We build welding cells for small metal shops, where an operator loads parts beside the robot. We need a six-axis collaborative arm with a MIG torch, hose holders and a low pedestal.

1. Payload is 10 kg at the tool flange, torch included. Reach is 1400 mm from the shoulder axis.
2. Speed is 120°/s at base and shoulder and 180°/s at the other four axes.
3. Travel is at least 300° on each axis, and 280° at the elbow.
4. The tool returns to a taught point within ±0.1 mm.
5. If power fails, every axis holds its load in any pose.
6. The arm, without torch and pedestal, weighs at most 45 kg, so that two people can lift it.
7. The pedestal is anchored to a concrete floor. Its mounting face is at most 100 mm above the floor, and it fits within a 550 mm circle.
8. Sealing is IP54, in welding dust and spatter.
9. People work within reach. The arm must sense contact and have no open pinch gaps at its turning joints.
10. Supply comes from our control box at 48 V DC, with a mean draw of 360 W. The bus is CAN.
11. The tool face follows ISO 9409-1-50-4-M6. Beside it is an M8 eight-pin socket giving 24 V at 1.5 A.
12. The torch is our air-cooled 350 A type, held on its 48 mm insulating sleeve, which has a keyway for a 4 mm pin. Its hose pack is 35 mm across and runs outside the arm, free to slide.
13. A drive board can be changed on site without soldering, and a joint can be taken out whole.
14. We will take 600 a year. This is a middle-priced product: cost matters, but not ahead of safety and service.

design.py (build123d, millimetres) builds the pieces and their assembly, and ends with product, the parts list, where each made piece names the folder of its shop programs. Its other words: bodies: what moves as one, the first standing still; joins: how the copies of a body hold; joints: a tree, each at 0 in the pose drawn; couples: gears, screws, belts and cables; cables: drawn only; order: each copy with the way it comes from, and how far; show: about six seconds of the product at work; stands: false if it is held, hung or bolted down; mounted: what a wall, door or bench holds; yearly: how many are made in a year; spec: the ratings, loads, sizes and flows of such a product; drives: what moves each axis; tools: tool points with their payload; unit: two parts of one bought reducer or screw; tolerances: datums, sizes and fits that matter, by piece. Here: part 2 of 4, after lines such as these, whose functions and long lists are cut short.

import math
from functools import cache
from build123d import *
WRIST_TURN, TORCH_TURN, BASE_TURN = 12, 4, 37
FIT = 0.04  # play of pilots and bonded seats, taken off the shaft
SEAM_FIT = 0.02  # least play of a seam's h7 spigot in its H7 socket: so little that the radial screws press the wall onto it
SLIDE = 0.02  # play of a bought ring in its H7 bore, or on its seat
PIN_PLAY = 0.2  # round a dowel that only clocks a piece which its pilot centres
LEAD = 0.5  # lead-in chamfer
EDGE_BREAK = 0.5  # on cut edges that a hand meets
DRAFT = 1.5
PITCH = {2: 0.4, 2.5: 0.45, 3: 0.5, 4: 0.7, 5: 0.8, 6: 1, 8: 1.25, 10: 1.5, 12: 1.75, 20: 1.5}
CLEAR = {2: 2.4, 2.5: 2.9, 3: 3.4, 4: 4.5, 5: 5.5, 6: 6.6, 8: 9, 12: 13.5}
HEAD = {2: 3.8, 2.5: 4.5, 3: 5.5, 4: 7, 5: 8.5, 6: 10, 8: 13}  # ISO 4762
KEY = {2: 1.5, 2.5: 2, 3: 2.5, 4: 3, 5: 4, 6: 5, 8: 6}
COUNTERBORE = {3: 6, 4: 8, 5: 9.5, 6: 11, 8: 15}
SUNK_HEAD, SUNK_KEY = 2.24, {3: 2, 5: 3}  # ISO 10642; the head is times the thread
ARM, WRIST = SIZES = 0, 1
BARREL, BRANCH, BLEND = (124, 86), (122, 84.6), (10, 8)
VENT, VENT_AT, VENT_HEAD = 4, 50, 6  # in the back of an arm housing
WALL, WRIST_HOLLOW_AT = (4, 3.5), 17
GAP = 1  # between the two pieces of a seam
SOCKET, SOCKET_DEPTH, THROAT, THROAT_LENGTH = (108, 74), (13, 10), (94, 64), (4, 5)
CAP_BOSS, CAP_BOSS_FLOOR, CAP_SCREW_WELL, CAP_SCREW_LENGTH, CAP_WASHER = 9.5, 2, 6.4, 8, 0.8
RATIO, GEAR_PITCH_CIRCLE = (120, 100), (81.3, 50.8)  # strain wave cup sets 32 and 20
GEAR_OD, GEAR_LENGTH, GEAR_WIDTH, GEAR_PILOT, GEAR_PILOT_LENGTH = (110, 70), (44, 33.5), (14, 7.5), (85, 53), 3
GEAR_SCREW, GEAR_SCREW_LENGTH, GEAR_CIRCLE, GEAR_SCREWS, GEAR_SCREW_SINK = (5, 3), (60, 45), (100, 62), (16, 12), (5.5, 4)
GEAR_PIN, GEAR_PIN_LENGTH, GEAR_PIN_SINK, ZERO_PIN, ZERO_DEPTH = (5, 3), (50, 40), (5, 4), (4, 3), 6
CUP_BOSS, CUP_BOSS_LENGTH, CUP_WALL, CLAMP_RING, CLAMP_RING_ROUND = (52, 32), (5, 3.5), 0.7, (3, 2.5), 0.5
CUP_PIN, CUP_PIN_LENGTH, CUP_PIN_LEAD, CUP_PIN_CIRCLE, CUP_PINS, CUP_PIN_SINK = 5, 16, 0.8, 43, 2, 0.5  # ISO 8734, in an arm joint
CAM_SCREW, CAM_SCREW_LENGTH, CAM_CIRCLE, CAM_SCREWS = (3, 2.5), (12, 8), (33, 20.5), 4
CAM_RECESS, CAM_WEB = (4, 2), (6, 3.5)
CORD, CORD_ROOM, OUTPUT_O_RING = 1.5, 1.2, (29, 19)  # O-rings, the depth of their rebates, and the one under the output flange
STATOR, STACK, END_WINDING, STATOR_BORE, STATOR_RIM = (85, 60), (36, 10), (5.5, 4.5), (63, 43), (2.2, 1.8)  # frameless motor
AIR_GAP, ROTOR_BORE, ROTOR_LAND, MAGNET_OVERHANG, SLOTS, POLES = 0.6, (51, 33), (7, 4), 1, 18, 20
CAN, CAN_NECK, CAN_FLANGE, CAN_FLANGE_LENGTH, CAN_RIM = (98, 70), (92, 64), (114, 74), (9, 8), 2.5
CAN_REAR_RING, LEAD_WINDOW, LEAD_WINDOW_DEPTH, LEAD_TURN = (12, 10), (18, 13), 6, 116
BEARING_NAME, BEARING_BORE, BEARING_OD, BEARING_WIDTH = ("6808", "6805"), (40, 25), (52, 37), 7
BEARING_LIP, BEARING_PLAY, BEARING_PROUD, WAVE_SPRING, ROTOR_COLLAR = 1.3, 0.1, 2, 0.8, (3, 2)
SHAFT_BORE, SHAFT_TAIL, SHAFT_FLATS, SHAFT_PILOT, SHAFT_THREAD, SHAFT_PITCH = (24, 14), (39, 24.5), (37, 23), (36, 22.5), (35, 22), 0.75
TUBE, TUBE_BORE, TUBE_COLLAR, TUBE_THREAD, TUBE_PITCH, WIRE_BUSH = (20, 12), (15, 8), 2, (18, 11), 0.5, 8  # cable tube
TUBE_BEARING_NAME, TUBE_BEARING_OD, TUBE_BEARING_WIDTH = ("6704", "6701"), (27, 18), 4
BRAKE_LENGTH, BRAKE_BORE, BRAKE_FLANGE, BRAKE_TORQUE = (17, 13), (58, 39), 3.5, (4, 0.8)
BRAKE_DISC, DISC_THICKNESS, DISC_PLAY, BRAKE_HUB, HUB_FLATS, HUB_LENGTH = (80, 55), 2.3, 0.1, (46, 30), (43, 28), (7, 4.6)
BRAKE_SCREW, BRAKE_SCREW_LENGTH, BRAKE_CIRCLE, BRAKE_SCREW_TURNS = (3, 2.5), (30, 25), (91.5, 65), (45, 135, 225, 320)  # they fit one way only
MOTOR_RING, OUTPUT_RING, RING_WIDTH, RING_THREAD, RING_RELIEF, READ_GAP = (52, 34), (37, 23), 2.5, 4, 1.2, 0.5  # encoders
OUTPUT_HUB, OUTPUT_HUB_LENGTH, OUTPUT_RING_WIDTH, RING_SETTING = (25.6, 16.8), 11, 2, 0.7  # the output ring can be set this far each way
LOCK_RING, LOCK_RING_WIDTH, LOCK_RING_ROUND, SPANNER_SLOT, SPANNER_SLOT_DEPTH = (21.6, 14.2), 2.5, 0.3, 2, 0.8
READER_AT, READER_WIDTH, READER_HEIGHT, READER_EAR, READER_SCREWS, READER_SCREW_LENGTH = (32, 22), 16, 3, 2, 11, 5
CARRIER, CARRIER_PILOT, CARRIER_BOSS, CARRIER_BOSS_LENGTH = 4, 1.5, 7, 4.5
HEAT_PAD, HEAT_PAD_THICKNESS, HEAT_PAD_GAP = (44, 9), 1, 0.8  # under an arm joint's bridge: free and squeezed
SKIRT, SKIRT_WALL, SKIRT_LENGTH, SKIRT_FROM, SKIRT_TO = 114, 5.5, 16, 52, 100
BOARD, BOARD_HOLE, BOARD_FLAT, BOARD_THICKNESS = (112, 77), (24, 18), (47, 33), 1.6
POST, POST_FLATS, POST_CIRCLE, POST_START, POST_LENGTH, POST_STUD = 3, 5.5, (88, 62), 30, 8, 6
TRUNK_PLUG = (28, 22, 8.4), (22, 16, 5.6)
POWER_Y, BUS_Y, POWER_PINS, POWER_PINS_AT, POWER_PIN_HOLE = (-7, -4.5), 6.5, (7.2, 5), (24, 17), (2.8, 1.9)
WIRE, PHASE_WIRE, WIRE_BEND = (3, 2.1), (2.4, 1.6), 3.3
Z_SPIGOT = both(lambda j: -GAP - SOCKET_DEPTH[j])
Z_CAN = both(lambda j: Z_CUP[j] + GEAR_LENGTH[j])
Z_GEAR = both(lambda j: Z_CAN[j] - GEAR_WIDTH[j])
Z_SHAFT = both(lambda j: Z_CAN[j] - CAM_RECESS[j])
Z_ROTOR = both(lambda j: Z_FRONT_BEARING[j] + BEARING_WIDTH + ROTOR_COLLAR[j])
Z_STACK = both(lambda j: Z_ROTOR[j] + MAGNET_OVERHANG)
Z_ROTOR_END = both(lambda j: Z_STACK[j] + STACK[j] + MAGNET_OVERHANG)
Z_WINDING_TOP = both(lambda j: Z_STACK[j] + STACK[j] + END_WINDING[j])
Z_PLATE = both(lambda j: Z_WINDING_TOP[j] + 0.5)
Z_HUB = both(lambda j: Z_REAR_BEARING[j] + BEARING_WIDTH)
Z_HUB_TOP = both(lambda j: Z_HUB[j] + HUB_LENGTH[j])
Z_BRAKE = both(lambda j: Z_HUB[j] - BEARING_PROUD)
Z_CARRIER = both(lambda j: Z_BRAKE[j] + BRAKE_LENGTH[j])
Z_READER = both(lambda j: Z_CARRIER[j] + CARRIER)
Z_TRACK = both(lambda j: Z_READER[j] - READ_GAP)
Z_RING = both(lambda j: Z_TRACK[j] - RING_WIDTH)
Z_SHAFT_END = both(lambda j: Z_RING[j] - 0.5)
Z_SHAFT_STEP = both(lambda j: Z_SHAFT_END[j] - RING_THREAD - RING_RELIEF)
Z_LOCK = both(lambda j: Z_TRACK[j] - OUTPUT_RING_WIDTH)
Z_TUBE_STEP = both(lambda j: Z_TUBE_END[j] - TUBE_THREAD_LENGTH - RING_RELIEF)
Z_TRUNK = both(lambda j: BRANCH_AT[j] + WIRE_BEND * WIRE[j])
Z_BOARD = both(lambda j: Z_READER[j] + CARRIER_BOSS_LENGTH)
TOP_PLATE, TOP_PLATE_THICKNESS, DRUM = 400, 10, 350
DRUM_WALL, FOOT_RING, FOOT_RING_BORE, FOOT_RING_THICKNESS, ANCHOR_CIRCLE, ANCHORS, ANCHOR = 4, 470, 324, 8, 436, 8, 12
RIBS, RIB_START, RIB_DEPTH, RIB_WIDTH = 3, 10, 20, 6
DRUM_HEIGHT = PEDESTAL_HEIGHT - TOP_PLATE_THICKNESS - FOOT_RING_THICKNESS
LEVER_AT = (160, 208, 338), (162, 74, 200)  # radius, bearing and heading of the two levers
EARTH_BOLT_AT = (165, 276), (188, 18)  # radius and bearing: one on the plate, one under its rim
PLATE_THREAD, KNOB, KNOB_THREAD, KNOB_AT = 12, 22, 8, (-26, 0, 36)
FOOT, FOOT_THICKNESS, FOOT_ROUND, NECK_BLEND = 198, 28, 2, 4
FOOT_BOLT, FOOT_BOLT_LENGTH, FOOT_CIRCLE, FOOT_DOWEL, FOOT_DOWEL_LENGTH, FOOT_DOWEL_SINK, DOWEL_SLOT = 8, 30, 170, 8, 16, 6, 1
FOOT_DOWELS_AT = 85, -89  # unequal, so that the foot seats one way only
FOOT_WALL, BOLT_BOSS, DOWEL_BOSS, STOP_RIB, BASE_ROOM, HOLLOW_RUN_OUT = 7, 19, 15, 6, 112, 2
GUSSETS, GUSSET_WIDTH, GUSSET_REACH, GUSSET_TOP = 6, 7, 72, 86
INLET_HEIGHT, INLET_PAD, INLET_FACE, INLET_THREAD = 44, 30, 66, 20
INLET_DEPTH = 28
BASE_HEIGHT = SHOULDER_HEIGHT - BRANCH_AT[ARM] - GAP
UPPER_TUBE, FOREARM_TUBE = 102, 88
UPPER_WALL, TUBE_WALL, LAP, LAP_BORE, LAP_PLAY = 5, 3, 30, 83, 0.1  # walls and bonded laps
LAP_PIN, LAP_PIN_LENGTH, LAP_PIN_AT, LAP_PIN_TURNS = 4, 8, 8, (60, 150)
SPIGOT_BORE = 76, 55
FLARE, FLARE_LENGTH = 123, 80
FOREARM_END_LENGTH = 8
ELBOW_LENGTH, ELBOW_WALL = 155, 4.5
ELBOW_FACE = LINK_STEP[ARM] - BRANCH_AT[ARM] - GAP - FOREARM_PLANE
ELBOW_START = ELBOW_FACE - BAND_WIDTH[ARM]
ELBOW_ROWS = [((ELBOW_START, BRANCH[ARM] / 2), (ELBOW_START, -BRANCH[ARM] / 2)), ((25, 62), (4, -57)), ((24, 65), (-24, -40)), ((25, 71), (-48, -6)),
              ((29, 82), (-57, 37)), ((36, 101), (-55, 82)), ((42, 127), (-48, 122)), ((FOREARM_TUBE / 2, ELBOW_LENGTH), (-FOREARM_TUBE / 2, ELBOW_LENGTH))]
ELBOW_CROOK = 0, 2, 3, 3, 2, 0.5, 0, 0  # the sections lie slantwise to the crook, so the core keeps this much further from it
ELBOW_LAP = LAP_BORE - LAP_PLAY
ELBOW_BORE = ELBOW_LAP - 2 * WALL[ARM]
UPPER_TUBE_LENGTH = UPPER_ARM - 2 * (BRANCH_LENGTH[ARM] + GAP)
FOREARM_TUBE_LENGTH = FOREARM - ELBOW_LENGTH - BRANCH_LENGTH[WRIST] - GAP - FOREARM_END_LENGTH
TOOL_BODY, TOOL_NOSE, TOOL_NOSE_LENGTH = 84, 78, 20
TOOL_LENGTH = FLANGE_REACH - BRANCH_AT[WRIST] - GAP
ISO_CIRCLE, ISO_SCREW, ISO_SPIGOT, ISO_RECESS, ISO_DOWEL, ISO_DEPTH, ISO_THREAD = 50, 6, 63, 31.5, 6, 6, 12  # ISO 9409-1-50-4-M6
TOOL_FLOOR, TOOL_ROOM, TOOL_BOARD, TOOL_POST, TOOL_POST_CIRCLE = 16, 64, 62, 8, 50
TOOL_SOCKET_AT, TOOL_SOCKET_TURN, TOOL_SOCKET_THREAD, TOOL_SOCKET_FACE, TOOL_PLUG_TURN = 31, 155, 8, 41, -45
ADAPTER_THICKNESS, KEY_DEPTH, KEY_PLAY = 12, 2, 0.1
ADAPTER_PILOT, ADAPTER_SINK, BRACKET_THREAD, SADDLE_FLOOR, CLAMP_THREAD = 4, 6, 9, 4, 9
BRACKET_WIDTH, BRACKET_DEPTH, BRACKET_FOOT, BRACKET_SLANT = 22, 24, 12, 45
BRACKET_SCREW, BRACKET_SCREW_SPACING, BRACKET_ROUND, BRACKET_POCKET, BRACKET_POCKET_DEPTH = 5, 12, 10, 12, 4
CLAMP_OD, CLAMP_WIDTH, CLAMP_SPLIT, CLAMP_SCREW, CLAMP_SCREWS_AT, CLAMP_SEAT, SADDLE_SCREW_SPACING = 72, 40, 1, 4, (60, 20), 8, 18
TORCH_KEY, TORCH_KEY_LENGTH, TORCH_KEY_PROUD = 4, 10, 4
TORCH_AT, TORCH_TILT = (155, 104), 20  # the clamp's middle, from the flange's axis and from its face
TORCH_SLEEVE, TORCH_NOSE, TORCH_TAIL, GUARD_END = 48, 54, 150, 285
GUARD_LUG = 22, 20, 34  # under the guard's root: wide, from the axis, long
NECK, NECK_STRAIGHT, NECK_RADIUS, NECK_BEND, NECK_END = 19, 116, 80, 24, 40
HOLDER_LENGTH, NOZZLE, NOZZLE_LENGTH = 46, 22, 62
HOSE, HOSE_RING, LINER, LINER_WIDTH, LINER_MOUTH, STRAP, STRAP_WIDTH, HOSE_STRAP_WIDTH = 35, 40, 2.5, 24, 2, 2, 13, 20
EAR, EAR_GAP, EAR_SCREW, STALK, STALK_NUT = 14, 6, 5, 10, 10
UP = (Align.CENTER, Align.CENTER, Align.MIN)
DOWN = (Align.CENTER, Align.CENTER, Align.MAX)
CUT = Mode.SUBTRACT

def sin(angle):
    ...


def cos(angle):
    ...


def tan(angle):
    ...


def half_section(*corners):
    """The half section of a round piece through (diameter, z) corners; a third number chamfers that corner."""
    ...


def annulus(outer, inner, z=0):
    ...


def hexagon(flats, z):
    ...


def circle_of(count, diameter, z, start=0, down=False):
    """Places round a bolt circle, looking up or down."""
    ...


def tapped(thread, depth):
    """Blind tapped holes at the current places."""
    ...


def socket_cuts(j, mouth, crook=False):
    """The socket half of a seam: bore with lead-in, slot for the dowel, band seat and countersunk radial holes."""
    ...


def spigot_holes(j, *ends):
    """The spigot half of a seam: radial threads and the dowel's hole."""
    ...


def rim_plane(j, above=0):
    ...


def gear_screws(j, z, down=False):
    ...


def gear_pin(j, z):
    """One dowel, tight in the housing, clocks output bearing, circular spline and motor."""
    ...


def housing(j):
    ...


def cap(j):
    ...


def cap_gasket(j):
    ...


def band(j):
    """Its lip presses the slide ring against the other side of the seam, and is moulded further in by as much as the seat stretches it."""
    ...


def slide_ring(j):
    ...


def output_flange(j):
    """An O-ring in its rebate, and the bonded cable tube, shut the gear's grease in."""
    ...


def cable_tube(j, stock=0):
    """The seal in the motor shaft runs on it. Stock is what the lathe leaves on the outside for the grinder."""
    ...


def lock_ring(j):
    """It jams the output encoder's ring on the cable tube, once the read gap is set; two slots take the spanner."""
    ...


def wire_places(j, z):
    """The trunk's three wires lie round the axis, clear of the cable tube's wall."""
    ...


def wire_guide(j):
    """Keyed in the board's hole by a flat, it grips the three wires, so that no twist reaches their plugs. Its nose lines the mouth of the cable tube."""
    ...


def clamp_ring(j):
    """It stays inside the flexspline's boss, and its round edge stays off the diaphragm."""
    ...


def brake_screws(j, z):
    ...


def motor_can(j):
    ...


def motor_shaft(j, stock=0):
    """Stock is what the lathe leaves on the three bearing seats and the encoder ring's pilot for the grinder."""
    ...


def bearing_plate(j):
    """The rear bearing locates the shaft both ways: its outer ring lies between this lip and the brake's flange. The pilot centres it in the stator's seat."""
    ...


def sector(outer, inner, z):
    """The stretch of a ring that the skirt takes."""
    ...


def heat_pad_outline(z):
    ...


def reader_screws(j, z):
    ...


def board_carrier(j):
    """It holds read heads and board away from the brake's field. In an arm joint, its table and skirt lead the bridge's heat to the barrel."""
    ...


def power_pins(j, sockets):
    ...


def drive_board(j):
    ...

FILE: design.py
def circular_spline(j):
    bore, pilot = GEAR_PITCH_CIRCLE[j] + 0.4, Z_GEAR[j] - GEAR_PILOT_LENGTH
    with BuildPart() as ring:
        revolve(half_section((bore, pilot), (GEAR_PILOT[j], pilot, 0.3), (GEAR_PILOT[j], Z_GEAR[j]), (GEAR_OD[j], Z_GEAR[j], LEAD), (GEAR_OD[j], Z_CAN[j], LEAD), (bore, Z_CAN[j])))
        with Locations(*gear_screws(j, Z_CAN[j])):
            Hole(CLEAR[GEAR_SCREW[j]] / 2)
        with Locations(gear_pin(j, Z_CAN[j])):
            Hole((GEAR_PIN[j] + PIN_PLAY) / 2)
    return ring.part


def wave_generator(j):
    """The oval cam with its thin ball bearing."""
    long, web = GEAR_PITCH_CIRCLE[j] / 2 - 0.7 - CUP_WALL, Z_SHAFT[j] - CAM_WEB[j]
    with BuildPart() as cam:
        with BuildSketch(Plane.XY.offset(Z_GEAR[j])):
            Ellipse(long, long * (1 - 2 / RATIO[j]))
        extrude(amount=GEAR_WIDTH[j] - 0.5)
        for z in Z_GEAR[j], Z_CAN[j] - 1.5:  # the ball track
            extrude(annulus(1.85 * long, 1.6 * long, z), 1, mode=CUT)
        revolve(half_section((0, Z_GEAR[j]), (BEARING_BORE[j] + 4, Z_GEAR[j]), (BEARING_BORE[j] + 4, web), (SHAFT_BORE[j], web), (SHAFT_BORE[j], Z_SHAFT[j]),
                             (BEARING_BORE[j], Z_SHAFT[j]), (BEARING_BORE[j], Z_CAN[j]), (0, Z_CAN[j])), mode=CUT)
        with Locations(*circle_of(CAM_SCREWS, CAM_CIRCLE[j], Z_SHAFT[j])):
            Hole(CLEAR[CAM_SCREW[j]] / 2)
    return cam.part


def stator(j):
    with BuildPart() as stack:
        extrude(annulus(STATOR[j], STATOR_BORE[j], Z_STACK[j]), STACK[j])
        with Locations(*circle_of(SLOTS, STATOR_BORE[j], Z_STACK[j])):
            Box(2.4, 1.2, STACK[j], align=UP, mode=CUT)
    return stack.part


def windings(j):
    outer, inner = STATOR[j] - 2 * STATOR_RIM[j], STATOR_BORE[j] + 2.6
    with BuildPart() as coils:
        for root, end in (Z_STACK[j], Z_STACK[j] - END_WINDING[j]), (Z_STACK[j] + STACK[j], Z_WINDING_TOP[j]):
            revolve(half_section((inner, root), (outer, root), (outer, end, 1.2), (inner, end, 1.2)))
    return coils.part


def rotor(j):
    outer, length = STATOR_BORE[j] - 2 * AIR_GAP, Z_ROTOR_END[j] - Z_ROTOR[j]
    with BuildPart() as ring:
        extrude(annulus(outer, ROTOR_BORE[j], Z_ROTOR[j]), length)
        with Locations(*circle_of(POLES, outer, Z_ROTOR[j])):
            Box(5, 0.6, length, align=UP, mode=CUT)
    return ring.part


def bearing_ring(bore, outside, width, inner):
    """The row of balls is drawn as one ridge on the inner ring."""
    race, ball = bore + 0.32 * (outside - bore), 0.18 * (outside - bore)
    track = lambda diameter: [(diameter, (width - ball) / 2), (diameter + ball, width / 2), (diameter, (width + ball) / 2)]
    with BuildPart() as ring:
        if inner:
            revolve(half_section((bore, 0), (race, 0), *track(race), (race, width), (bore, width)))
        else:
            revolve(half_section((race + 0.2, 0.3), (outside + bore - race, 0.3), (outside + bore - race, 0), (outside, 0, 0.3), (outside, width, 0.3),
                                 (outside + bore - race, width), (outside + bore - race, width - 0.3), (race + 0.2, width - 0.3), *track(race + 0.2)[::-1]))
    return ring.part


def shaft_bearing(j, inner):
    return bearing_ring(BEARING_BORE[j], BEARING_OD[j], BEARING_WIDTH, inner)


def tube_bearing(j, inner):
    return bearing_ring(TUBE[j], TUBE_BEARING_OD[j], TUBE_BEARING_WIDTH, inner)


def wave_spring(j):
    """Drawn at its working height; it stands 2 mm high when free."""
    with BuildPart() as spring:
        extrude(annulus(BEARING_OD[j] - 0.6, BEARING_OD[j] - 5), WAVE_SPRING)
    return spring.part


def o_ring(bore):
    with BuildPart() as ring:
        Torus(bore / 2 + CORD / 2, CORD / 2)
    return ring.part


def lip_seal(shaft, bore, width):
    """Drawn at its free size, with its lip toward the grease at z = 0."""
    rib = (bore - shaft) / 4
    with BuildPart() as seal:
        revolve(half_section((bore - rib, 0), (bore + 0.2, 0), (bore + 0.2, width, 0.3), (shaft + rib, width), (shaft - 0.4, 0.3 * width), (shaft + 0.4, 0.3),
                             (shaft + 1.5 * rib, 0.3), (shaft + 2 * rib, 0.7 * width), (bore - rib, 0.7 * width)))
    return seal.part


def brake_body(j):
    """Friction flange, armature and coil, drawn released. The flange's recess centres it on the rear bearing."""
    low, face, top = Z_BRAKE[j], Z_BRAKE[j] + BRAKE_FLANGE, Z_CARRIER[j]
    recess, lip, slot, armature = BEARING_OD[j] + SLIDE, BEARING_OD[j] - 3, BRAKE_DISC[j] + 1, face + DISC_THICKNESS + 2 * DISC_PLAY
    with BuildPart() as body:
        revolve(half_section((recess, low, 0.3), (CAN[j], low), (CAN[j], face), (CAN[j] - 1, face), (CAN[j] - 1, face + 4), (CAN[j], face + 4), (CAN[j], top, 0.3),
                             (BRAKE_BORE[j], top, LEAD), (BRAKE_BORE[j], armature), (slot, armature), (slot, face), (lip, face), (lip, Z_HUB[j]), (recess, Z_HUB[j])))
        with Locations(*brake_screws(j, top)):
            Hole(CLEAR[BRAKE_SCREW[j]] / 2)
    return body.part


def flatted(diameter, flats, z):
    with BuildSketch(Plane.XY.offset(z)) as face:
        Circle(diameter / 2)
        Rectangle(flats, diameter + 1, mode=Mode.INTERSECT)
    return face.sketch


def brake_hub(j):
    with BuildPart() as hub:
        extrude(flatted(BRAKE_HUB[j], HUB_FLATS[j], Z_HUB[j]), HUB_LENGTH[j])
        extrude(annulus(BRAKE_HUB[j] + 1, HUB_FLATS[j], Z_HUB[j]), 0.5, mode=CUT)  # it touches only the bearing's inner ring
        chamfer(hub.edges().group_by(Axis.Z)[-1], 0.3)
        extrude(flatted(SHAFT_TAIL[j], SHAFT_FLATS[j], Z_HUB[j]), HUB_LENGTH[j], mode=CUT)
    return hub.part


def brake_disc(j):
    """It floats on the hub's flats, so that the springs clamp both its faces."""
    low = Z_BRAKE[j] + BRAKE_FLANGE + DISC_PLAY
    with BuildPart() as disc:
        extrude(annulus(BRAKE_DISC[j], SHAFT_BORE[j], low), DISC_THICKNESS)
        extrude(flatted(BRAKE_HUB[j] + DISC_PLAY, HUB_FLATS[j] + DISC_PLAY, low), DISC_THICKNESS, mode=CUT)
    return disc.part


def motor_encoder_ring(j):
    """Its hub is the nut that clamps brake hub and rear bearing on the shaft; two notches take the spanner."""
    recess, thread = OUTPUT_RING[j] + 2, Z_SHAFT_STEP[j] + RING_RELIEF / 2
    with BuildPart() as ring:
        revolve(half_section((SHAFT_PILOT[j], Z_HUB_TOP[j], 0.3), (BRAKE_HUB[j], Z_HUB_TOP[j]), (BRAKE_HUB[j], Z_RING[j] - 1), (MOTOR_RING[j], Z_RING[j]),
                             (MOTOR_RING[j], Z_TRACK[j], 0.3), (recess, Z_TRACK[j]), (recess, Z_SHAFT_END[j]), (SHAFT_THREAD[j], Z_SHAFT_END[j]), (SHAFT_THREAD[j], thread),
                             (SHAFT_PILOT[j], thread)))
        with Locations((0, 0, Z_RING[j])):
            Box(3, recess + 3, RING_WIDTH, align=UP, mode=CUT)
    return ring.part


def output_ring_thread(j):
    return Z_LOCK[j] - Z_TUBE_STEP[j] - RING_SETTING


def output_encoder_ring(j):
    """It is screwed along the cable tube until a feeler gauge just passes under its read head; two notches take the spanner."""
    low, hub, recess, thread = Z_TRACK[j] - OUTPUT_HUB_LENGTH, OUTPUT_HUB[j], LOCK_RING[j] + 0.4, Z_LOCK[j] - output_ring_thread(j)
    with BuildPart() as ring:
        revolve(half_section((TUBE[j], low, 0.3), (hub, low), (hub, Z_LOCK[j]), (OUTPUT_RING[j], Z_LOCK[j]), (OUTPUT_RING[j], Z_TRACK[j]), (recess, Z_TRACK[j]),
                             (recess, Z_LOCK[j]), (TUBE_THREAD[j], Z_LOCK[j]), (TUBE_THREAD[j], thread), (TUBE[j], thread)))
        with Locations((0, 0, Z_TRACK[j])):
            Box(SPANNER_SLOT, hub, SPANNER_SLOT_DEPTH, align=DOWN, mode=CUT)
    return ring.part


def encoder_reader(j, track):
    """A read head that reaches in over the ring whose track begins at that diameter."""
    with BuildPart() as head:
        with Locations((READER_AT[j], 0, Z_READER[j])):
            Box(7, READER_WIDTH, READER_EAR, align=UP)
        with Locations((READER_AT[j] + 3.5, 0, Z_READER[j])):
            Box(READER_AT[j] + 3.5 - track / 2, 6, READER_HEIGHT, align=(Align.MAX, Align.CENTER, Align.MIN))
        with Locations(*reader_screws(j, Z_READER[j])[:2]):
            Hole(CLEAR[2] / 2)
    return head.part


def heat_pad(j):
    with BuildPart() as pad:
        extrude(heat_pad_outline(Z_BOARD[j] - HEAT_PAD_GAP), HEAT_PAD_THICKNESS)
    return pad.part


def gap_filler(j):
    with BuildPart() as bead:
        extrude(sector(BARREL[j] - 2 * WALL[j], SKIRT, Z_CARRIER[j] - SKIRT_LENGTH), SKIRT_LENGTH + CARRIER)
        split(bisect_by=rim_plane(j, -0.5), keep=Keep.BOTTOM)
    return bead.part


def vent(j):
    with BuildPart() as plug:
        revolve(half_section((2, -WALL[j]), (VENT + 0.15, -WALL[j], 0.4), (VENT + 0.15, 0), (VENT_HEAD, 0), (VENT_HEAD, 0.8, 0.4), (0, 0.8), (0, 0), (2, 0)))
    return plug.part


def cap_washer(j):
    """Its bore grips the screw, so that it is captive and shuts the hole."""
    with BuildPart() as washer:
        extrude(annulus(2 * POST, POST), CAP_WASHER)
    return washer.part


def plug_pair(size):
    """A board socket with its keyed plug; the wires enter at the origin, and it lies along +x."""
    length, width, height = size
    with BuildPart() as pair:
        Box(0.3 * length, width - 0.8, height - 0.4, align=(Align.MIN, Align.CENTER, Align.MIN))
        with Locations((0.3 * length, 0, 0)):
            Box(0.7 * length, width, height, align=(Align.MIN, Align.CENTER, Align.MIN))
        with Locations(Location((0, width / 2, height), (45, 0, 0))):  # the cut corner keys the plug
            Box(2 * length, 0.4 * height, 0.4 * height, mode=CUT)
    return pair.part


def trunk_connector(j):
    """The in-line plug at which a joint is parted from the next; its saddle sticks to the motor can, facing the branch."""
    with BuildPart() as pair:
        add(Plane((CAN[j] / 2 + 0.2, 0, Z_TRUNK[j]), (0, 0, 1), (1, 0, 0)).location * plug_pair(TRUNK_PLUG[j]))
        with Locations((CAN[j] / 2, 0, Z_PLATE[j] - 1)):
            Box(4, TRUNK_PLUG[j][1] - 2, CAN_REAR_RING[j] - 2, align=DOWN)
        Cylinder((CAN[j] + SLIDE) / 2, Z_PLATE[j], align=UP, mode=CUT)
    return pair.part


def wire_bush(j):
    """Squeezed into the tube's mouth, it grips the three wires, so that they twist along the tube and stay off its edge."""
    with BuildPart() as bush:
        with BuildSketch(Plane.XY.offset(Z_SPIGOT[j])):
            Circle(1.1 * TUBE_BORE[j] / 2)  # free size
        extrude(amount=WIRE_BUSH)
        with Locations(*wire_places(j, Z_SPIGOT[j])):
            Hole(WIRE[j] / 2)
    return bush.part


# ================================================================ standard fasteners
@cache
def cap_screw(thread, length):
    with BuildPart() as screw:
        revolve(half_section((0, -length), (thread, -length, 0.12 * thread), (thread, 0), (HEAD[thread], 0), (HEAD[thread], thread, 0.08 * thread), (0, thread)))
        extrude(hexagon(KEY[thread], thread), -0.55 * thread, mode=CUT)
    return screw.part


@cache
def sunk_screw(thread, length):
    with BuildPart() as screw:
        revolve(half_section((0, -length), (thread, -length, 0.1 * thread), (thread, (1 - SUNK_HEAD) * thread / 2), (SUNK_HEAD * thread, 0), (0, 0)))
        extrude(hexagon(SUNK_KEY[thread], 0), -0.44 * thread, mode=CUT)
    return screw.part


@cache
def button_screw(length):
    with BuildPart() as screw:
        revolve(half_section((0, -length), (3, -length, 0.35), (3, 0), (5.7, 0), (5.7, 0.3), (4.6, 1.1), (2.8, 1.65), (0, 1.65)))
        extrude(hexagon(2, 1.65), -1.1, mode=CUT)
    return screw.part


def make_earth_bolt():
    with BuildPart() as bolt:
        extrude(hexagon(18, 0), 7.5)
        Cylinder(PLATE_THREAD / 2, 12, align=DOWN)
    return bolt.part


def make_earth_washer():
    with BuildPart() as washer:
        extrude(annulus(24, 13), 2.5)
    return washer.part


@cache
def standoff(length):
    undercut = 1.5 * PITCH[POST]
    with BuildPart() as post:
        Cylinder(0.59 * POST_FLATS, length, align=UP)
        chamfer(post.edges().filter_by(GeomType.CIRCLE), 0.08 * POST_FLATS)
        with BuildSketch():
            RegularPolygon(POST_FLATS / 2, 6, major_radius=False, rotation=30)
        extrude(amount=length, mode=Mode.INTERSECT)
        with Locations((0, 0, length)):
            Cylinder(POST / 2, POST_STUD, align=DOWN, mode=CUT)
        Cylinder(POST / 2 - 0.65 * PITCH[POST], undercut, align=DOWN)
        with Locations((0, 0, -undercut)):
            Cylinder(POST / 2, POST_STUD - undercut, align=DOWN)
        chamfer(post.edges().group_by(Axis.Z)[0], 0.6 * PITCH[POST])
    return post.part


def make_flexspline_dowel():
    with BuildPart() as pin:
        with Locations((0, 0, CUP_PIN_LEAD)):
            Cylinder(CUP_PIN / 2, CUP_PIN_LENGTH - CUP_PIN_LEAD, align=UP)
        fillet(pin.edges().sort_by(Axis.Z)[-1], 0.08 * CUP_PIN)  # the end that is struck
        Cone(CUP_PIN / 2 - CUP_PIN_LEAD * tan(15), CUP_PIN / 2, CUP_PIN_LEAD, align=UP)  # the lead
    return pin.part


def rod(diameter, length, align=UP):
    with BuildPart() as pin:
        Cylinder(diameter / 2, length, align=align)
        chamfer(pin.edges().filter_by(GeomType.CIRCLE), 0.5)
    return pin.part


# ================================================================ the joints' pieces, by size
def make_arm_housing(): return housing(ARM)
def make_wrist_housing(): return housing(WRIST)
def make_arm_cap(): return cap(ARM)
def make_wrist_cap(): return cap(WRIST)
def make_arm_cap_gasket(): return cap_gasket(ARM)
def make_wrist_cap_gasket(): return cap_gasket(WRIST)
def make_arm_band(): return band(ARM)
def make_wrist_band(): return band(WRIST)
def make_arm_slide_ring(): return slide_ring(ARM)
def make_wrist_slide_ring(): return slide_ring(WRIST)
def make_arm_output_flange(): return output_flange(ARM)
def make_wrist_output_flange(): return output_flange(WRIST)
def make_arm_cable_tube(): return cable_tube(ARM)
def make_wrist_cable_tube(): return cable_tube(WRIST)
def make_arm_lock_ring(): return lock_ring(ARM)
def make_wrist_lock_ring(): return lock_ring(WRIST)
def make_arm_wire_guide(): return wire_guide(ARM)
def make_wrist_wire_guide(): return wire_guide(WRIST)
def make_arm_clamp_ring(): return clamp_ring(ARM)
def make_wrist_clamp_ring(): return clamp_ring(WRIST)
def make_arm_motor_can(): return motor_can(ARM)
def make_wrist_motor_can(): return motor_can(WRIST)
def make_arm_motor_shaft(): return motor_shaft(ARM)
def make_wrist_motor_shaft(): return motor_shaft(WRIST)
def make_arm_bearing_plate(): return bearing_plate(ARM)
def make_wrist_bearing_plate(): return bearing_plate(WRIST)
def make_arm_board_carrier(): return board_carrier(ARM)
def make_wrist_board_carrier(): return board_carrier(WRIST)
def make_arm_drive_board(): return drive_board(ARM)
def make_wrist_drive_board(): return drive_board(WRIST)


# ================================================================ pedestal and base
def on_plate(radius, bearing, z=0):
    return Pos(radius * cos(bearing), radius * sin(bearing), z)


def foot_dowels(z):
    return [Pos(0, y, z) for y in FOOT_DOWELS_AT]


def plate_holes():
    """Holes of the top plate: threads for the foot, its dowels, and threads for levers and earth bolts."""
    return ([Rot(0, 0, BASE_TURN) * p for p in circle_of(4, FOOT_CIRCLE, 0, 45)], [Rot(0, 0, BASE_TURN) * p for p in foot_dowels(0)],
            [on_plate(*spot[:2]) for spot in LEVER_AT + EARTH_BOLT_AT])


def make_pedestal_plate():
    with BuildPart() as plate:
        Cylinder(TOP_PLATE / 2, TOP_PLATE_THICKNESS, align=DOWN)
        chamfer(plate.edges().filter_by(GeomType.CIRCLE), EDGE_BREAK)
        for places, diameter, depth in zip(plate_holes(), (FOOT_BOLT, FOOT_DOWEL, PLATE_THREAD), (None, FOOT_DOWEL_SINK, None)):
            with Locations(*places):
                Hole(diameter / 2, depth)
    return plate.part


def make_pedestal_drum():
    with BuildPart() as drum:
        extrude(annulus(DRUM, DRUM - 2 * DRUM_WALL), DRUM_HEIGHT)
    return drum.part


def make_pedestal_ring():
    with BuildPart() as ring:
        extrude(annulus(FOOT_RING, FOOT_RING_BORE), FOOT_RING_THICKNESS)
        chamfer(ring.edges().filter_by(GeomType.CIRCLE).group_by(SortBy.RADIUS)[-1], EDGE_BREAK)
        with Locations(*circle_of(ANCHORS, ANCHOR_CIRCLE, FOOT_RING_THICKNESS)):
            CounterSinkHole(CLEAR[ANCHOR] / 2, CLEAR[ANCHOR] / 2 + EDGE_BREAK, counter_sink_angle=90)
    return ring.part


def make_pedestal_rib():
    with BuildPart() as rib:
        Box(RIB_DEPTH, RIB_WIDTH, DRUM_HEIGHT, align=UP)
    return rib.part


def knob_place():
    return Location(KNOB_AT, (0, -90, 0))


def make_lever():
    """Hold-down lever as sold: post with stud and eye, cam hub, handle and release bar."""
    with BuildPart() as lever:
        revolve(half_section((0, -TOP_PLATE_THICKNESS), (PLATE_THREAD, -TOP_PLATE_THICKNESS), (PLATE_THREAD, 0), (26, 0), (26, 14, 2), (18, 14), (18, 42), (0, 42)))
        with BuildSketch(Plane.XZ):
            Polygon((-12, 26), (72, 22), (72, 40), (-12, 44), align=None)
            with Locations((-12, 38)):
                Circle(15)
        extrude(amount=10, both=True)
        with BuildSketch(Plane.XZ):
            with Locations((-4, 52)):
                Circle(11)
        extrude(amount=6, both=True)
        with Locations(Location((4, 0, 50), (0, 90, 0))):
            Cylinder(4, 66, align=UP)
        with Locations(Location((-14, 0, 38), (90, 0, 0))):
            Cylinder(6, 26)
        with Locations(Location((-3, 0, 52), (90, 0, 0))):
            Hole(4)
        with Locations(knob_place()):
            CounterBoreHole(KNOB_THREAD / 2, KNOB / 2, 0.001, KNOB_THREAD + 3)
    return lever.part


def make_lever_knob():
    with BuildPart() as knob:
        with Locations((0, 0, KNOB / 2 - 2)):
            Sphere(KNOB / 2)
        split(bisect_by=Plane.XY, keep=Keep.TOP)
        Cylinder(KNOB_THREAD / 2, KNOB_THREAD, align=DOWN)
    return knob.part

@cache
def base_body(stock=0):
    """Foot, neck, gussets and inlet pad as cast, solid; stock is added where the cutter goes."""
    top, neck_root = BASE_HEIGHT + stock, BRANCH[ARM] + 2 * (BASE_HEIGHT - FOOT_THICKNESS) * tan(DRAFT)
    with BuildPart() as body:
        revolve(half_section((0, -stock), (FOOT + 2 * stock * tan(DRAFT), -stock), (FOOT - 2 * FOOT_THICKNESS * tan(DRAFT), FOOT_THICKNESS), (neck_root, FOOT_THICKNESS),
                             (BRANCH[ARM] - 2 * stock * tan(DRAFT), top), (0, top)))
        root, rim = body.edges().filter_by(GeomType.CIRCLE).group_by(Axis.Z)[1].sort_by(SortBy.RADIUS)
        fillet(root, NECK_BLEND)
        fillet(body.edges().filter_by(GeomType.CIRCLE).group_by(Axis.Z)[1].sort_by(SortBy.RADIUS)[-1], FOOT_ROUND)
        for k in range(GUSSETS):
            turn = Rot(0, 0, (k + 0.5) * 360 / GUSSETS)
            loft([turn * gusset_section(GUSSET_REACH, GUSSET_WIDTH, FOOT_THICKNESS - 1), turn * gusset_section(BRANCH[ARM] / 2, GUSSET_WIDTH / 2, GUSSET_TOP)])
        with BuildSketch(Plane.YZ.offset(-BASE_ROOM / 2)):
            with Locations((0, INLET_HEIGHT)):
                Circle(INLET_PAD / 2)
            Polygon((-INLET_PAD / 2 - 1, FOOT_THICKNESS - 1), (INLET_PAD / 2 + 1, FOOT_THICKNESS - 1), (INLET_PAD / 2, INLET_HEIGHT), (-INLET_PAD / 2, INLET_HEIGHT), align=None)
        pad = extrude(amount=-INLET_FACE, mode=Mode.PRIVATE)
        add(split(pad, Plane((-INLET_FACE - 1.5, 0, INLET_HEIGHT), z_dir=(cos(2), 0, -sin(2))), mode=Mode.PRIVATE))
    return body.part


def gusset_section(reach, width, z):
    with BuildSketch(Plane.XY.offset(z)) as face:
        with Locations((reach, 0)):
            RectangleRounded(20, width, 0.4 * width, align=(Align.MAX, Align.CENTER))
    return face.sketch


@cache
def base_room(stock=0):
    """The cored inside, and the hollow under the foot between the bosses of bolts and dowels."""
    neck = BASE_HEIGHT - SOCKET_DEPTH[ARM] - THROAT_LENGTH[ARM] - 2
    with BuildPart() as room:
        revolve(half_section((0, -stock), (BASE_ROOM + 2 * (neck + stock) * tan(DRAFT), -stock), (BASE_ROOM, neck, 3), (THROAT[ARM], neck),
                             (THROAT[ARM] - 2 * (BASE_HEIGHT - neck) * tan(DRAFT), BASE_HEIGHT), (0, BASE_HEIGHT)))
        add(foot_hollow())
    return room.part


def foot_hollow():
    with BuildPart() as hollow:
        with BuildSketch(Plane.XY.offset(-HOLLOW_RUN_OUT)) as mouth:
            add(annulus(FOOT - 2 * FOOT_WALL, BASE_ROOM + 2 * FOOT_WALL + 4))
            for count, start, boss in (4, 45, BOLT_BOSS), (2, 90, DOWEL_BOSS), (2, 0, STOP_RIB):  # set down a quarter turn out, its ribs stand on the dowels
                with PolarLocations(FOOT_CIRCLE / 2, count, start):
                    SlotCenterPoint((BOLT_BOSS / 2, 0), (0, 0), boss, mode=CUT)
            fillet([v for v in mouth.vertices() if Vector(v.X, v.Y).length > FOOT / 2 - FOOT_WALL - 0.01 and abs(v.Y) > 1], 4)
        extrude(amount=FOOT_THICKNESS - FOOT_WALL + HOLLOW_RUN_OUT, taper=2)
        fillet(hollow.edges().group_by(Axis.Z)[-1], 1.5)
    return hollow.part


def inlet_place():
    return Location((-INLET_FACE, 0, INLET_HEIGHT), (0, -90, 0))


def foot_bolt_seat():
    return FOOT_BOLT_LENGTH - TOP_PLATE_THICKNESS - 1


def make_base():
    with BuildPart() as base:
        add(base_body())
        add(base_room(), mode=CUT)
        socket_cuts(ARM, Pos(0, 0, BASE_HEIGHT + GAP))
        with Locations(*circle_of(4, FOOT_CIRCLE, FOOT_THICKNESS, 45)):
            CounterBoreHole(CLEAR[FOOT_BOLT] / 2, COUNTERBORE[FOOT_BOLT] / 2, FOOT_THICKNESS - foot_bolt_seat(), FOOT_THICKNESS)
        with BuildSketch():  # a hole for one dowel and a slot for the other
            with Locations(foot_dowels(0)[0]):
                Circle((FOOT_DOWEL + FIT) / 2)
            with Locations(foot_dowels(0)[1]):
                SlotCenterToCenter(DOWEL_SLOT, FOOT_DOWEL + FIT, rotation=90)
        extrude(amount=FOOT_DOWEL_LENGTH - FOOT_DOWEL_SINK + 1, mode=CUT)
        with Locations(inlet_place()):  # spot face and M20 x 1.5 for the supply socket
            CounterBoreHole(INLET_THREAD / 2, INLET_PAD / 2 - 2, 0.001, INLET_FACE / 3)
    return base.part


def make_supply_socket():
    """With the plug of the first joint's lead in its back."""
    with BuildPart() as socket:
        Cylinder(8, INLET_DEPTH, align=DOWN)
        Cylinder(INLET_THREAD / 2, 12, align=DOWN)
        Cylinder(12.5, 2, align=UP)
        extrude(hexagon(22, 2), 4)
        Cylinder(INLET_THREAD / 2, 15, align=UP)
    return socket.part


def make_supply_plug():
    """Angled, with its coupling nut; the cable leaves along +y."""
    with BuildPart() as plug:
        revolve(half_section((0, 15), (INLET_THREAD, 15), (INLET_THREAD, 7), (26, 7, 1), (26, 19, 1), (22, 19), (22, 41, 3), (0, 41)))
        with Locations(Location((0, 0, 30), (-90, 0, 0))):
            Cone(10, 8.5, 32, align=UP)
    return plug.part


# ================================================================ links
def upper_tube_half(inside):
    """Half the upper arm tube's outer or inner line, from its lower end, as a face that reaches to the axis."""
    middle, spigot = UPPER_TUBE_LENGTH / 2, (SOCKET[ARM] - SEAM_FIT) / 2
    with BuildSketch(Plane.XZ) as half:
        with BuildLine():
            if inside:
                TangentArc((UPPER_TUBE / 2 - UPPER_WALL, FLARE_LENGTH), (FLARE / 2 - UPPER_WALL - 3, 14), tangent=(0, -1))
                Polyline((FLARE / 2 - UPPER_WALL - 3, 14), (SPIGOT_BORE[ARM] / 2, 3), (SPIGOT_BORE[ARM] / 2, Z_SPIGOT[ARM]), (0, Z_SPIGOT[ARM]), (0, middle),
                         (UPPER_TUBE / 2 - UPPER_WALL, middle), (UPPER_TUBE / 2 - UPPER_WALL, FLARE_LENGTH))
            else:
                TangentArc((UPPER_TUBE / 2, FLARE_LENGTH), (FLARE / 2, 0), tangent=(0, -1))
                Polyline((FLARE / 2, 0), (spigot, 0), (spigot, Z_SPIGOT[ARM] + LEAD), (spigot - LEAD, Z_SPIGOT[ARM]), (0, Z_SPIGOT[ARM]), (0, middle),
                         (UPPER_TUBE / 2, middle), (UPPER_TUBE / 2, FLARE_LENGTH))
        make_face()
    return half.sketch


@cache
def upper_tube_solid(inside):
    with BuildPart() as solid:
        revolve(Rot(0, 0, 45) * upper_tube_half(inside))
        mirror(about=Plane.XY.offset(UPPER_TUBE_LENGTH / 2))
    return solid.part


UPPER_TUBE_ENDS = Location(), Location((0, 0, UPPER_TUBE_LENGTH), (180, 0, 0))
FOREARM_TUBE_ENDS = Location(), Location((0, 0, FOREARM_TUBE_LENGTH), (0, 180, 0))


def make_upper_arm_tube():
    with BuildPart() as tube:
        add(upper_tube_solid(False))
        add(upper_tube_solid(True), mode=CUT)
        spigot_holes(ARM, *UPPER_TUBE_ENDS)
    return tube.part


def lap_pins(*shoulders):
    """Two radial dowels clock each bonded lap and back up its glue; their places look outward."""
    return [shoulder * Rot(0, 0, turn) * Pos(FOREARM_TUBE / 2, 0, LAP_PIN_AT) * Rot(0, 90, 0) for shoulder in shoulders for turn in LAP_PIN_TURNS]


def make_forearm_tube():
    with BuildPart() as tube:
        extrude(annulus(FOREARM_TUBE, FOREARM_TUBE - 2 * TUBE_WALL), FOREARM_TUBE_LENGTH)
        for end in FOREARM_TUBE_ENDS:  # the extrusion is bored for the laps
            revolve(end * half_section((0, 0), (LAP_BORE + 2 * LEAD, 0), (LAP_BORE, LEAD), (LAP_BORE, LAP + 1), (0, LAP + 1)), mode=CUT)
        with Locations(*lap_pins(*FOREARM_TUBE_ENDS)):
            Hole(LAP_PIN / 2, LAP_PIN_LENGTH)
    return tube.part


def make_forearm_end():
    """A spigot for the wrist's socket, and a lap that is bonded into the tube."""
    spigot, top = SOCKET[WRIST] - SEAM_FIT, FOREARM_END_LENGTH + LAP
    with BuildPart() as end:
        revolve(half_section((SPIGOT_BORE[WRIST], Z_SPIGOT[WRIST], LEAD), (spigot, Z_SPIGOT[WRIST], LEAD), (spigot, 0), (BARREL[WRIST], 0), (FOREARM_TUBE, FOREARM_END_LENGTH),
                             (ELBOW_LAP, FOREARM_END_LENGTH), (ELBOW_LAP, top, 1), (ELBOW_BORE, top), (ELBOW_BORE, FOREARM_END_LENGTH), (SPIGOT_BORE[WRIST], 0)))
        spigot_holes(WRIST, Location())
        with Locations(*lap_pins(Pos(0, 0, FOREARM_END_LENGTH))):
            Hole(LAP_PIN / 2, LAP_PIN_LENGTH)
    return end.part


def elbow_sections(walls, in_crook):
    sections = []
    for (crook, back), wall, more in zip(ELBOW_ROWS, walls, in_crook):
        crook, back = Vector(crook[0], 0, crook[1]), Vector(back[0], 0, back[1])
        crook += (back - crook).normalized() * more
        with BuildSketch(Plane((crook + back) / 2, back - crook, (back - crook).cross(Vector(0, -1, 0)))) as section:
            with BuildLine():  # four quarters, which keep the loft from twisting
                for start in 45, 135, 225, 315:
                    CenterArc((0, 0), (back - crook).length / 2 - wall, start, 90)
            make_face()
        sections.append(section.sketch)
    return sections


@cache
def elbow_body(stock=0):
    sections = elbow_sections([0] * len(ELBOW_ROWS), [0] * len(ELBOW_ROWS))
    with BuildPart() as body:
        loft(sections)
        extrude(sections[0], ELBOW_FACE - ELBOW_START + stock, dir=(1, 0, 0))
        if stock:
            extrude(sections[-1], stock, dir=(0, 0, 1))
        with Locations((0, 0, ELBOW_LENGTH)):
            Cylinder(ELBOW_LAP / 2 + stock, LAP + stock, rotation=(0, 0, 180), align=UP)
    return body.part


@cache
def elbow_room():
    """The core: it narrows to the throat behind the socket and to the bore of the lap."""
    sections = elbow_sections([(BRANCH[ARM] - THROAT[ARM]) / 2, ELBOW_WALL + 2, *[ELBOW_WALL] * 4, ELBOW_WALL + 0.5, (FOREARM_TUBE - ELBOW_BORE) / 2], ELBOW_CROOK)
    with BuildPart() as room:
        loft(sections)
        extrude(sections[0], ELBOW_FACE - ELBOW_START + 5, dir=(1, 0, 0))
        extrude(sections[-1], LAP + 5, dir=(0, 0, 1))
    return room.part


def elbow_mouth():
    return Plane((ELBOW_FACE + GAP, 0, 0), (0, 0, 1), (1, 0, 0)).location


def make_elbow():
    with BuildPart() as elbow:
        add(elbow_body())
        add(elbow_room(), mode=CUT)
        revolve(half_section((ELBOW_LAP - 2, ELBOW_LENGTH + LAP), (ELBOW_LAP + 2, ELBOW_LENGTH + LAP), (ELBOW_LAP + 2, ELBOW_LENGTH + LAP - 2)), mode=CUT)  # lead-in
        socket_cuts(ARM, elbow_mouth(), crook=True)
        with Locations(*lap_pins(Pos(0, 0, ELBOW_LENGTH))):
            Hole(LAP_PIN / 2, LAP_PIN_LENGTH)
    return elbow.part


# ================================================================ tool end: z points out of the flange, y toward the torch
def tool_mouth():
    return Plane((0, 0, -TOOL_LENGTH - GAP), (1, 0, 0), (0, 0, -1)).location


def tool_socket_place():
    return Rot(0, 0, TOOL_SOCKET_TURN) * Pos(TOOL_SOCKET_FACE, 0, -TOOL_SOCKET_AT) * Rot(0, 90, 0)


def tool_posts(z):
    return circle_of(3, TOOL_POST_CIRCLE, z, POST_START, down=True)


def make_tool_flange():
    step, nose = -ISO_DEPTH - 0.5, -TOOL_NOSE_LENGTH
    with BuildPart() as flange:
        revolve(half_section((0, -ISO_DEPTH), (ISO_RECESS, -ISO_DEPTH), (ISO_RECESS, 0, LEAD), (ISO_SPIGOT - FIT, 0, LEAD), (ISO_SPIGOT - FIT, step), (TOOL_NOSE, step, 2),
                             (TOOL_NOSE, nose), (TOOL_BODY, nose, 1.5), (TOOL_BODY, -TOOL_LENGTH), (TOOL_ROOM, -TOOL_LENGTH), (TOOL_ROOM, -TOOL_FLOOR), (0, -TOOL_FLOOR)))
        extrude(annulus(TOOL_BODY, TOOL_NOSE - 2, nose), 2, mode=CUT)  # seam round the nose
        socket_cuts(WRIST, tool_mouth())
        with Locations(*circle_of(4, ISO_CIRCLE, 0, 45)):
            tapped(ISO_SCREW, ISO_THREAD)
        with Locations((0, ISO_CIRCLE / 2, 0)):
            Cylinder(ISO_DOWEL / 2, ISO_DEPTH, align=DOWN, mode=CUT)
        with Locations(*tool_posts(-TOOL_FLOOR)):
            tapped(POST, POST_STUD + 1)
        with Locations(tool_socket_place()):
            CounterBoreHole(TOOL_SOCKET_THREAD / 2, 6, 0.001, TOOL_SOCKET_FACE - TOOL_ROOM / 2 + 1)
    return flange.part


def make_tool_board():
    with BuildPart() as board:
        with BuildSketch():
            Circle(TOOL_BOARD / 2)
            with PolarLocations(TOOL_POST_CIRCLE / 2, 3, -POST_START):
                Circle(POST / 2 + 0.1, mode=CUT)
            with Locations(*power_pins(WRIST, [TOOL_PLUGS["power"]])):
                Circle(POWER_PIN_HOLE[WRIST] / 2, mode=CUT)
        extrude(amount=BOARD_THICKNESS)
    return board.part


def make_tool_socket():
    with BuildPart() as socket:
        Cylinder(TOOL_SOCKET_THREAD / 2, 6, align=DOWN)
        extrude(hexagon(10, 0), 3)
        Cylinder(TOOL_SOCKET_THREAD / 2, 10, align=UP)
    return socket.part


def make_tool_plug():
    """Angled M8 plug; its lead leaves along -y."""
    with BuildPart() as plug:
        revolve(half_section((0, 10), (TOOL_SOCKET_THREAD, 10), (TOOL_SOCKET_THREAD, 4), (11, 4, 0.5), (11, 18), (13, 18), (13, 38, 2), (0, 38)))
        with Locations(Location((0, 0, 31), (90, 0, 0))):
            Cone(6, 3.5, 24, align=UP)
    return plug.part


def bracket_screws(z, down):
    return circle_of(2, BRACKET_SCREW_SPACING, z, 90, down)


def adapter_section():
    return half_section((0, -ADAPTER_PILOT), (ISO_RECESS - FIT, -ADAPTER_PILOT, LEAD), (ISO_RECESS - FIT, 0), (ISO_SPIGOT, 0), (ISO_SPIGOT, ADAPTER_THICKNESS, 1), (0, ADAPTER_THICKNESS))


def make_torch_adapter():
    with BuildPart() as disc:
        revolve(adapter_section())
        with Locations((0, 0, ADAPTER_THICKNESS)):  # the bracket is keyed in this slot
            Box(BRACKET_WIDTH + KEY_PLAY, ISO_SPIGOT, KEY_DEPTH, align=DOWN, mode=CUT)
        with Locations(*circle_of(4, ISO_CIRCLE, ADAPTER_THICKNESS, 45)):
            CounterBoreHole(CLEAR[ISO_SCREW] / 2, COUNTERBORE[ISO_SCREW] / 2, ISO_SCREW, ADAPTER_THICKNESS)
        with Locations((0, ISO_CIRCLE / 2, 0)):
            Cylinder((ISO_DOWEL + KEY_PLAY) / 2, ISO_DEPTH + 1, align=UP, mode=CUT)
        with Locations(*bracket_screws(-ADAPTER_PILOT, True)):
            CounterBoreHole(CLEAR[BRACKET_SCREW] / 2, COUNTERBORE[BRACKET_SCREW] / 2, ADAPTER_SINK, 2 * ADAPTER_THICKNESS)
    return disc.part


SADDLE_FOOT = CLAMP_OD / 2 - KEY_DEPTH
TORCH_ON_FLANGE = Location((0, *TORCH_AT), (TORCH_TILT, 0, 0))
BRACKET_TOP = TORCH_ON_FLANGE * Location((0, -SADDLE_FOOT, 0), (-90, 0, 0))
BRACKET_HEEL = ADAPTER_THICKNESS - KEY_DEPTH + BRACKET_FOOT


def bracket_outline():
    """Foot, slant and post, as (y, z)."""
    sides = []
    for side in 1, -1:
        top = (BRACKET_TOP * Pos(0, side * CLAMP_WIDTH / 2)).position
        heel = Vector(side * BRACKET_DEPTH / 2, BRACKET_HEEL - side * BRACKET_DEPTH / 2 * tan(BRACKET_SLANT / 2))
        knee = Vector(heel.X + (top.Z - heel.Y) * tan(BRACKET_SLANT), top.Z)
        sides.append([Vector(heel.X, ADAPTER_THICKNESS - KEY_DEPTH), heel, knee, Vector(top.Y, top.Z)])
    with BuildSketch(Plane.YZ) as outline:
        Polygon(*sides[0], *sides[1][::-1], align=None)
        fillet([v for v in outline.vertices() if any((Vector(v) - p).length < 0.01 for side in sides for p in side[1:3])], BRACKET_ROUND)
    return outline.sketch


def bracket_pocket_ends():
    return [Vector(along * sin(BRACKET_SLANT), BRACKET_HEEL + along * cos(BRACKET_SLANT)) for along in (24, 96)]


def bracket_holes():
    return [*bracket_screws(ADAPTER_THICKNESS - KEY_DEPTH, True), *[BRACKET_TOP * p for p in circle_of(2, SADDLE_SCREW_SPACING, 0, 90)]]


def make_torch_bracket():
    start, end = bracket_pocket_ends()
    with BuildPart() as bracket:
        extrude(bracket_outline(), BRACKET_WIDTH / 2, both=True)
        for side in -1, 1:
            with BuildSketch(Plane.YZ.offset(side * BRACKET_WIDTH / 2)):
                SlotCenterPoint((start + end) / 2, end, BRACKET_POCKET)
            extrude(amount=-side * BRACKET_POCKET_DEPTH, mode=CUT)
        with Locations(*bracket_holes()):
            tapped(BRACKET_SCREW, BRACKET_THREAD)
    return bracket.part


def clamp_half():
    with BuildSketch() as half:
        add(annulus(CLAMP_OD, TORCH_SLEEVE))
        split(bisect_by=Plane.XZ.offset(-CLAMP_SPLIT / 2), keep=Keep.BOTTOM)
    return half.sketch


def clamp_screws(y):
    return [Location((x * CLAMP_SCREWS_AT[0] / 2, y, z * CLAMP_SCREWS_AT[1] / 2), (-90, 0, 0)) for x in (-1, 1) for z in (-1, 1)]


def saddle_screws():
    return [Location((0, SADDLE_FLOOR - SADDLE_FOOT, side * SADDLE_SCREW_SPACING / 2), (-90, 0, 0)) for side in (-1, 1)]


def torch_key():
    """A dowel in the saddle's bed keys the torch, so that it goes back as it was."""
    return Location((0, -TORCH_SLEEVE / 2, 0), (-90, 0, 0))


def saddle_outline():
    with BuildSketch() as half:
        add(Rot(0, 0, 180) * clamp_half())
        radius = CLAMP_OD / 2
        side = [(radius * sin(45), -radius * cos(45)), (radius * tan(22.5), -radius)]
        Polygon(*[(-x, y) for x, y in side], *side[::-1], align=None)
    return half.sketch


def make_torch_saddle():
    with BuildPart() as saddle:
        extrude(saddle_outline(), CLAMP_WIDTH / 2, both=True)
        with Locations((0, -SADDLE_FOOT, 0)):  # the bracket is keyed in this slot
            Box(BRACKET_WIDTH + KEY_PLAY, KEY_DEPTH + 1, CLAMP_WIDTH, align=(Align.CENTER, Align.MAX, Align.CENTER), mode=CUT)
        with Locations(*saddle_screws()):
            CounterBoreHole(CLEAR[BRACKET_SCREW] / 2, COUNTERBORE[BRACKET_SCREW] / 2, 0.001, 10)
        with Locations(*clamp_screws(-CLAMP_SPLIT / 2)):
            tapped(CLAMP_SCREW, CLAMP_THREAD)
        with Locations(torch_key()):
            Hole(TORCH_KEY / 2, TORCH_KEY_LENGTH - TORCH_KEY_PROUD)
    return saddle.part


def make_torch_clamp():
    with BuildPart() as clamp:
        extrude(clamp_half(), CLAMP_WIDTH / 2, both=True)
        with Locations(*clamp_screws(CLAMP_SEAT)):
            Hole(CLEAR[CLAMP_SCREW] / 2)
        for screw in clamp_screws(CLAMP_SEAT):  # notches for the heads, open to the side
            with BuildSketch(Plane(screw)):
                SlotCenterPoint((math.copysign(5, screw.position.X), 0), (0, 0), COUNTERBORE[CLAMP_SCREW])
            extrude(amount=CLAMP_OD / 2, mode=CUT)
    return clamp.part


# The torch as sold: z runs along its body toward the neck. The body's ways for wire, gas and current are left undrawn
NECK_TIP = Pos(0, -NECK_RADIUS, TORCH_NOSE + NECK_STRAIGHT) * Rot(NECK_BEND, 0, 0) * Pos(0, NECK_RADIUS, NECK_END)


def make_torch_body():
    side = CLAMP_WIDTH / 2 + KEY_PLAY
    with BuildPart() as body:
        revolve(half_section((0, -TORCH_TAIL), (40, -TORCH_TAIL, 1), (43, -90), (43, -44), (52, -40), (52, -side), (TORCH_SLEEVE, -side), (TORCH_SLEEVE, side), (57, side, 1),
                             (57, 28), (55, 28), (55, 30), (57, 30), (55, 38), (38, 46), (34, 46), (34, TORCH_NOSE, 1.5), (0, TORCH_NOSE)))
        with BuildSketch(Plane(torch_key())):  # keyway in the sleeve
            SlotCenterToCenter(2, TORCH_KEY + FIT, rotation=90)
        extrude(amount=TORCH_KEY_PROUD + 0.5, mode=CUT)
    return body.part


def make_torch_guard():
    ribs = [corner for z in range(-GUARD_END, -TORCH_TAIL - 4, 5) for corner in ((38, z + 1), (38, z + 3), (34, z + 3.5), (34, z + 5.5))]
    with BuildPart() as guard:
        revolve(half_section((0, -GUARD_END), (34, -GUARD_END), *ribs[:-1], (34, -TORCH_TAIL), (0, -TORCH_TAIL)))
        with BuildSketch(Plane.XY.offset(-TORCH_TAIL)):
            RectangleRounded(*GUARD_LUG[:2], 4, align=(Align.CENTER, Align.MAX))
        extrude(amount=-GUARD_LUG[2])
    return guard.part


def make_torch_nut():
    with BuildPart() as nut:
        revolve(half_section((NECK, TORCH_NOSE), (25, TORCH_NOSE), (25, TORCH_NOSE + 11, 1.5), (NECK, TORCH_NOSE + 11)))
    return nut.part


def make_torch_neck():
    with BuildPart() as neck:
        with BuildLine(Plane.YZ) as path:
            straight = Line((0, TORCH_NOSE), (0, TORCH_NOSE + NECK_STRAIGHT))
            bend = JernArc(straight @ 1, straight % 1, NECK_RADIUS, NECK_BEND)
            Line(bend @ 1, (NECK_TIP.position.Y, NECK_TIP.position.Z))
        sweep(annulus(NECK, 5, TORCH_NOSE), path.line)
    return neck.part


def make_torch_tip_holder():
    with BuildPart() as holder:
        revolve(half_section((5, 0), (21, 0, 0.5), (21, 20), (19.5, 20), (19.5, 23), (21, 23), (21, HOLDER_LENGTH), (12, HOLDER_LENGTH), (12, HOLDER_LENGTH + 28), (5, HOLDER_LENGTH + 28)))
    return holder.part


def make_torch_contact_tip():
    with BuildPart() as tip:
        revolve(half_section((1.2, HOLDER_LENGTH + 28), (8, HOLDER_LENGTH + 28), (8, HOLDER_LENGTH + NOZZLE_LENGTH - 2, 2), (1.2, HOLDER_LENGTH + NOZZLE_LENGTH - 2)))
    return tip.part


def make_torch_nozzle():
    end = HOLDER_LENGTH + NOZZLE_LENGTH
    with BuildPart() as nozzle:
        revolve(half_section((12, HOLDER_LENGTH), (NOZZLE, HOLDER_LENGTH, 0.5), (NOZZLE, end - 14), (NOZZLE - 2, end), (16, end), (18, end - 14), (18, HOLDER_LENGTH + 10), (12, HOLDER_LENGTH + 10)))
    return nozzle.part


# ================================================================ hose holders: lined two-screw pipe clamps as sold, z along the pipe
def ear_screws(pipe, y):
    return [Location((side * (pipe / 2 + LINER + STRAP + EAR / 2), y, 0), (90, 0, 0)) for side in (-1, 1)]


def ear_lift(pipe):
    """On the arm the ears stay apart and the screws squeeze; round the hose they close, and leave it room to slide."""
    return 0 if pipe == HOSE_RING else EAR_GAP / 2


def strap_width(pipe):
    return HOSE_STRAP_WIDTH if pipe == HOSE_RING else STRAP_WIDTH


def nut_top(pipe):
    return pipe / 2 + LINER + STRAP + STALK_NUT


def strap(pipe, with_nut):
    """One steel half. The half with the stalk's nut lies toward +y and has tapped ears."""
    inside, width = pipe + 2 * LINER, strap_width(pipe)
    with BuildPart() as half:
        extrude(annulus(inside + 2 * STRAP, inside), width / 2, both=True)
        with Locations(*[(side * (inside / 2 + STRAP + EAR / 2 - 1), ear_lift(pipe), 0) for side in (-1, 1)]):
            Box(EAR + 2, 2 * STRAP, width, align=(Align.CENTER, Align.MIN, Align.CENTER))
        if with_nut:
            extrude(Rot(-90, 0, 0) * hexagon(STRAP_WIDTH, inside / 2), STRAP + STALK_NUT)
            with Locations(Location((0, nut_top(pipe), 0), (-90, 0, 0))):
                Cylinder(STALK / 2, STALK_NUT, align=DOWN, mode=CUT)
        split(bisect_by=Plane.XZ.offset(-ear_lift(pipe)), keep=Keep.BOTTOM)
        with Locations(*ear_screws(pipe, ear_lift(pipe))):
            Hole((EAR_SCREW if with_nut else CLEAR[EAR_SCREW]) / 2, 2 * STRAP)
    return half.part


def liner(pipe):
    """One half, of rubber on the arm and of smooth plastic with round mouths on the hose; its two lips stand up beside the strap."""
    back, side = pipe + 2 * LINER, strap_width(pipe) / 2
    with BuildPart() as half:
        extrude(annulus(back, pipe), LINER_WIDTH / 2, both=True)
        for z in -LINER_WIDTH / 2, side:
            extrude(annulus(back + 2 * STRAP, back, z), LINER_WIDTH / 2 - side)
        if pipe == HOSE_RING:
            fillet(half.edges().filter_by(GeomType.CIRCLE).group_by(SortBy.RADIUS)[0], LINER_MOUTH)
        split(bisect_by=Plane.XZ.offset(-ear_lift(pipe)), keep=Keep.BOTTOM)
    return half.part


def make_stalk_nut():
    with BuildPart() as nut:
        extrude(hexagon(16, 0), 5)
        revolve(half_section((STALK, 0), (19, 0, 1.4), (19, 5, 1.4), (STALK, 5)), mode=Mode.INTERSECT)
    return nut.part
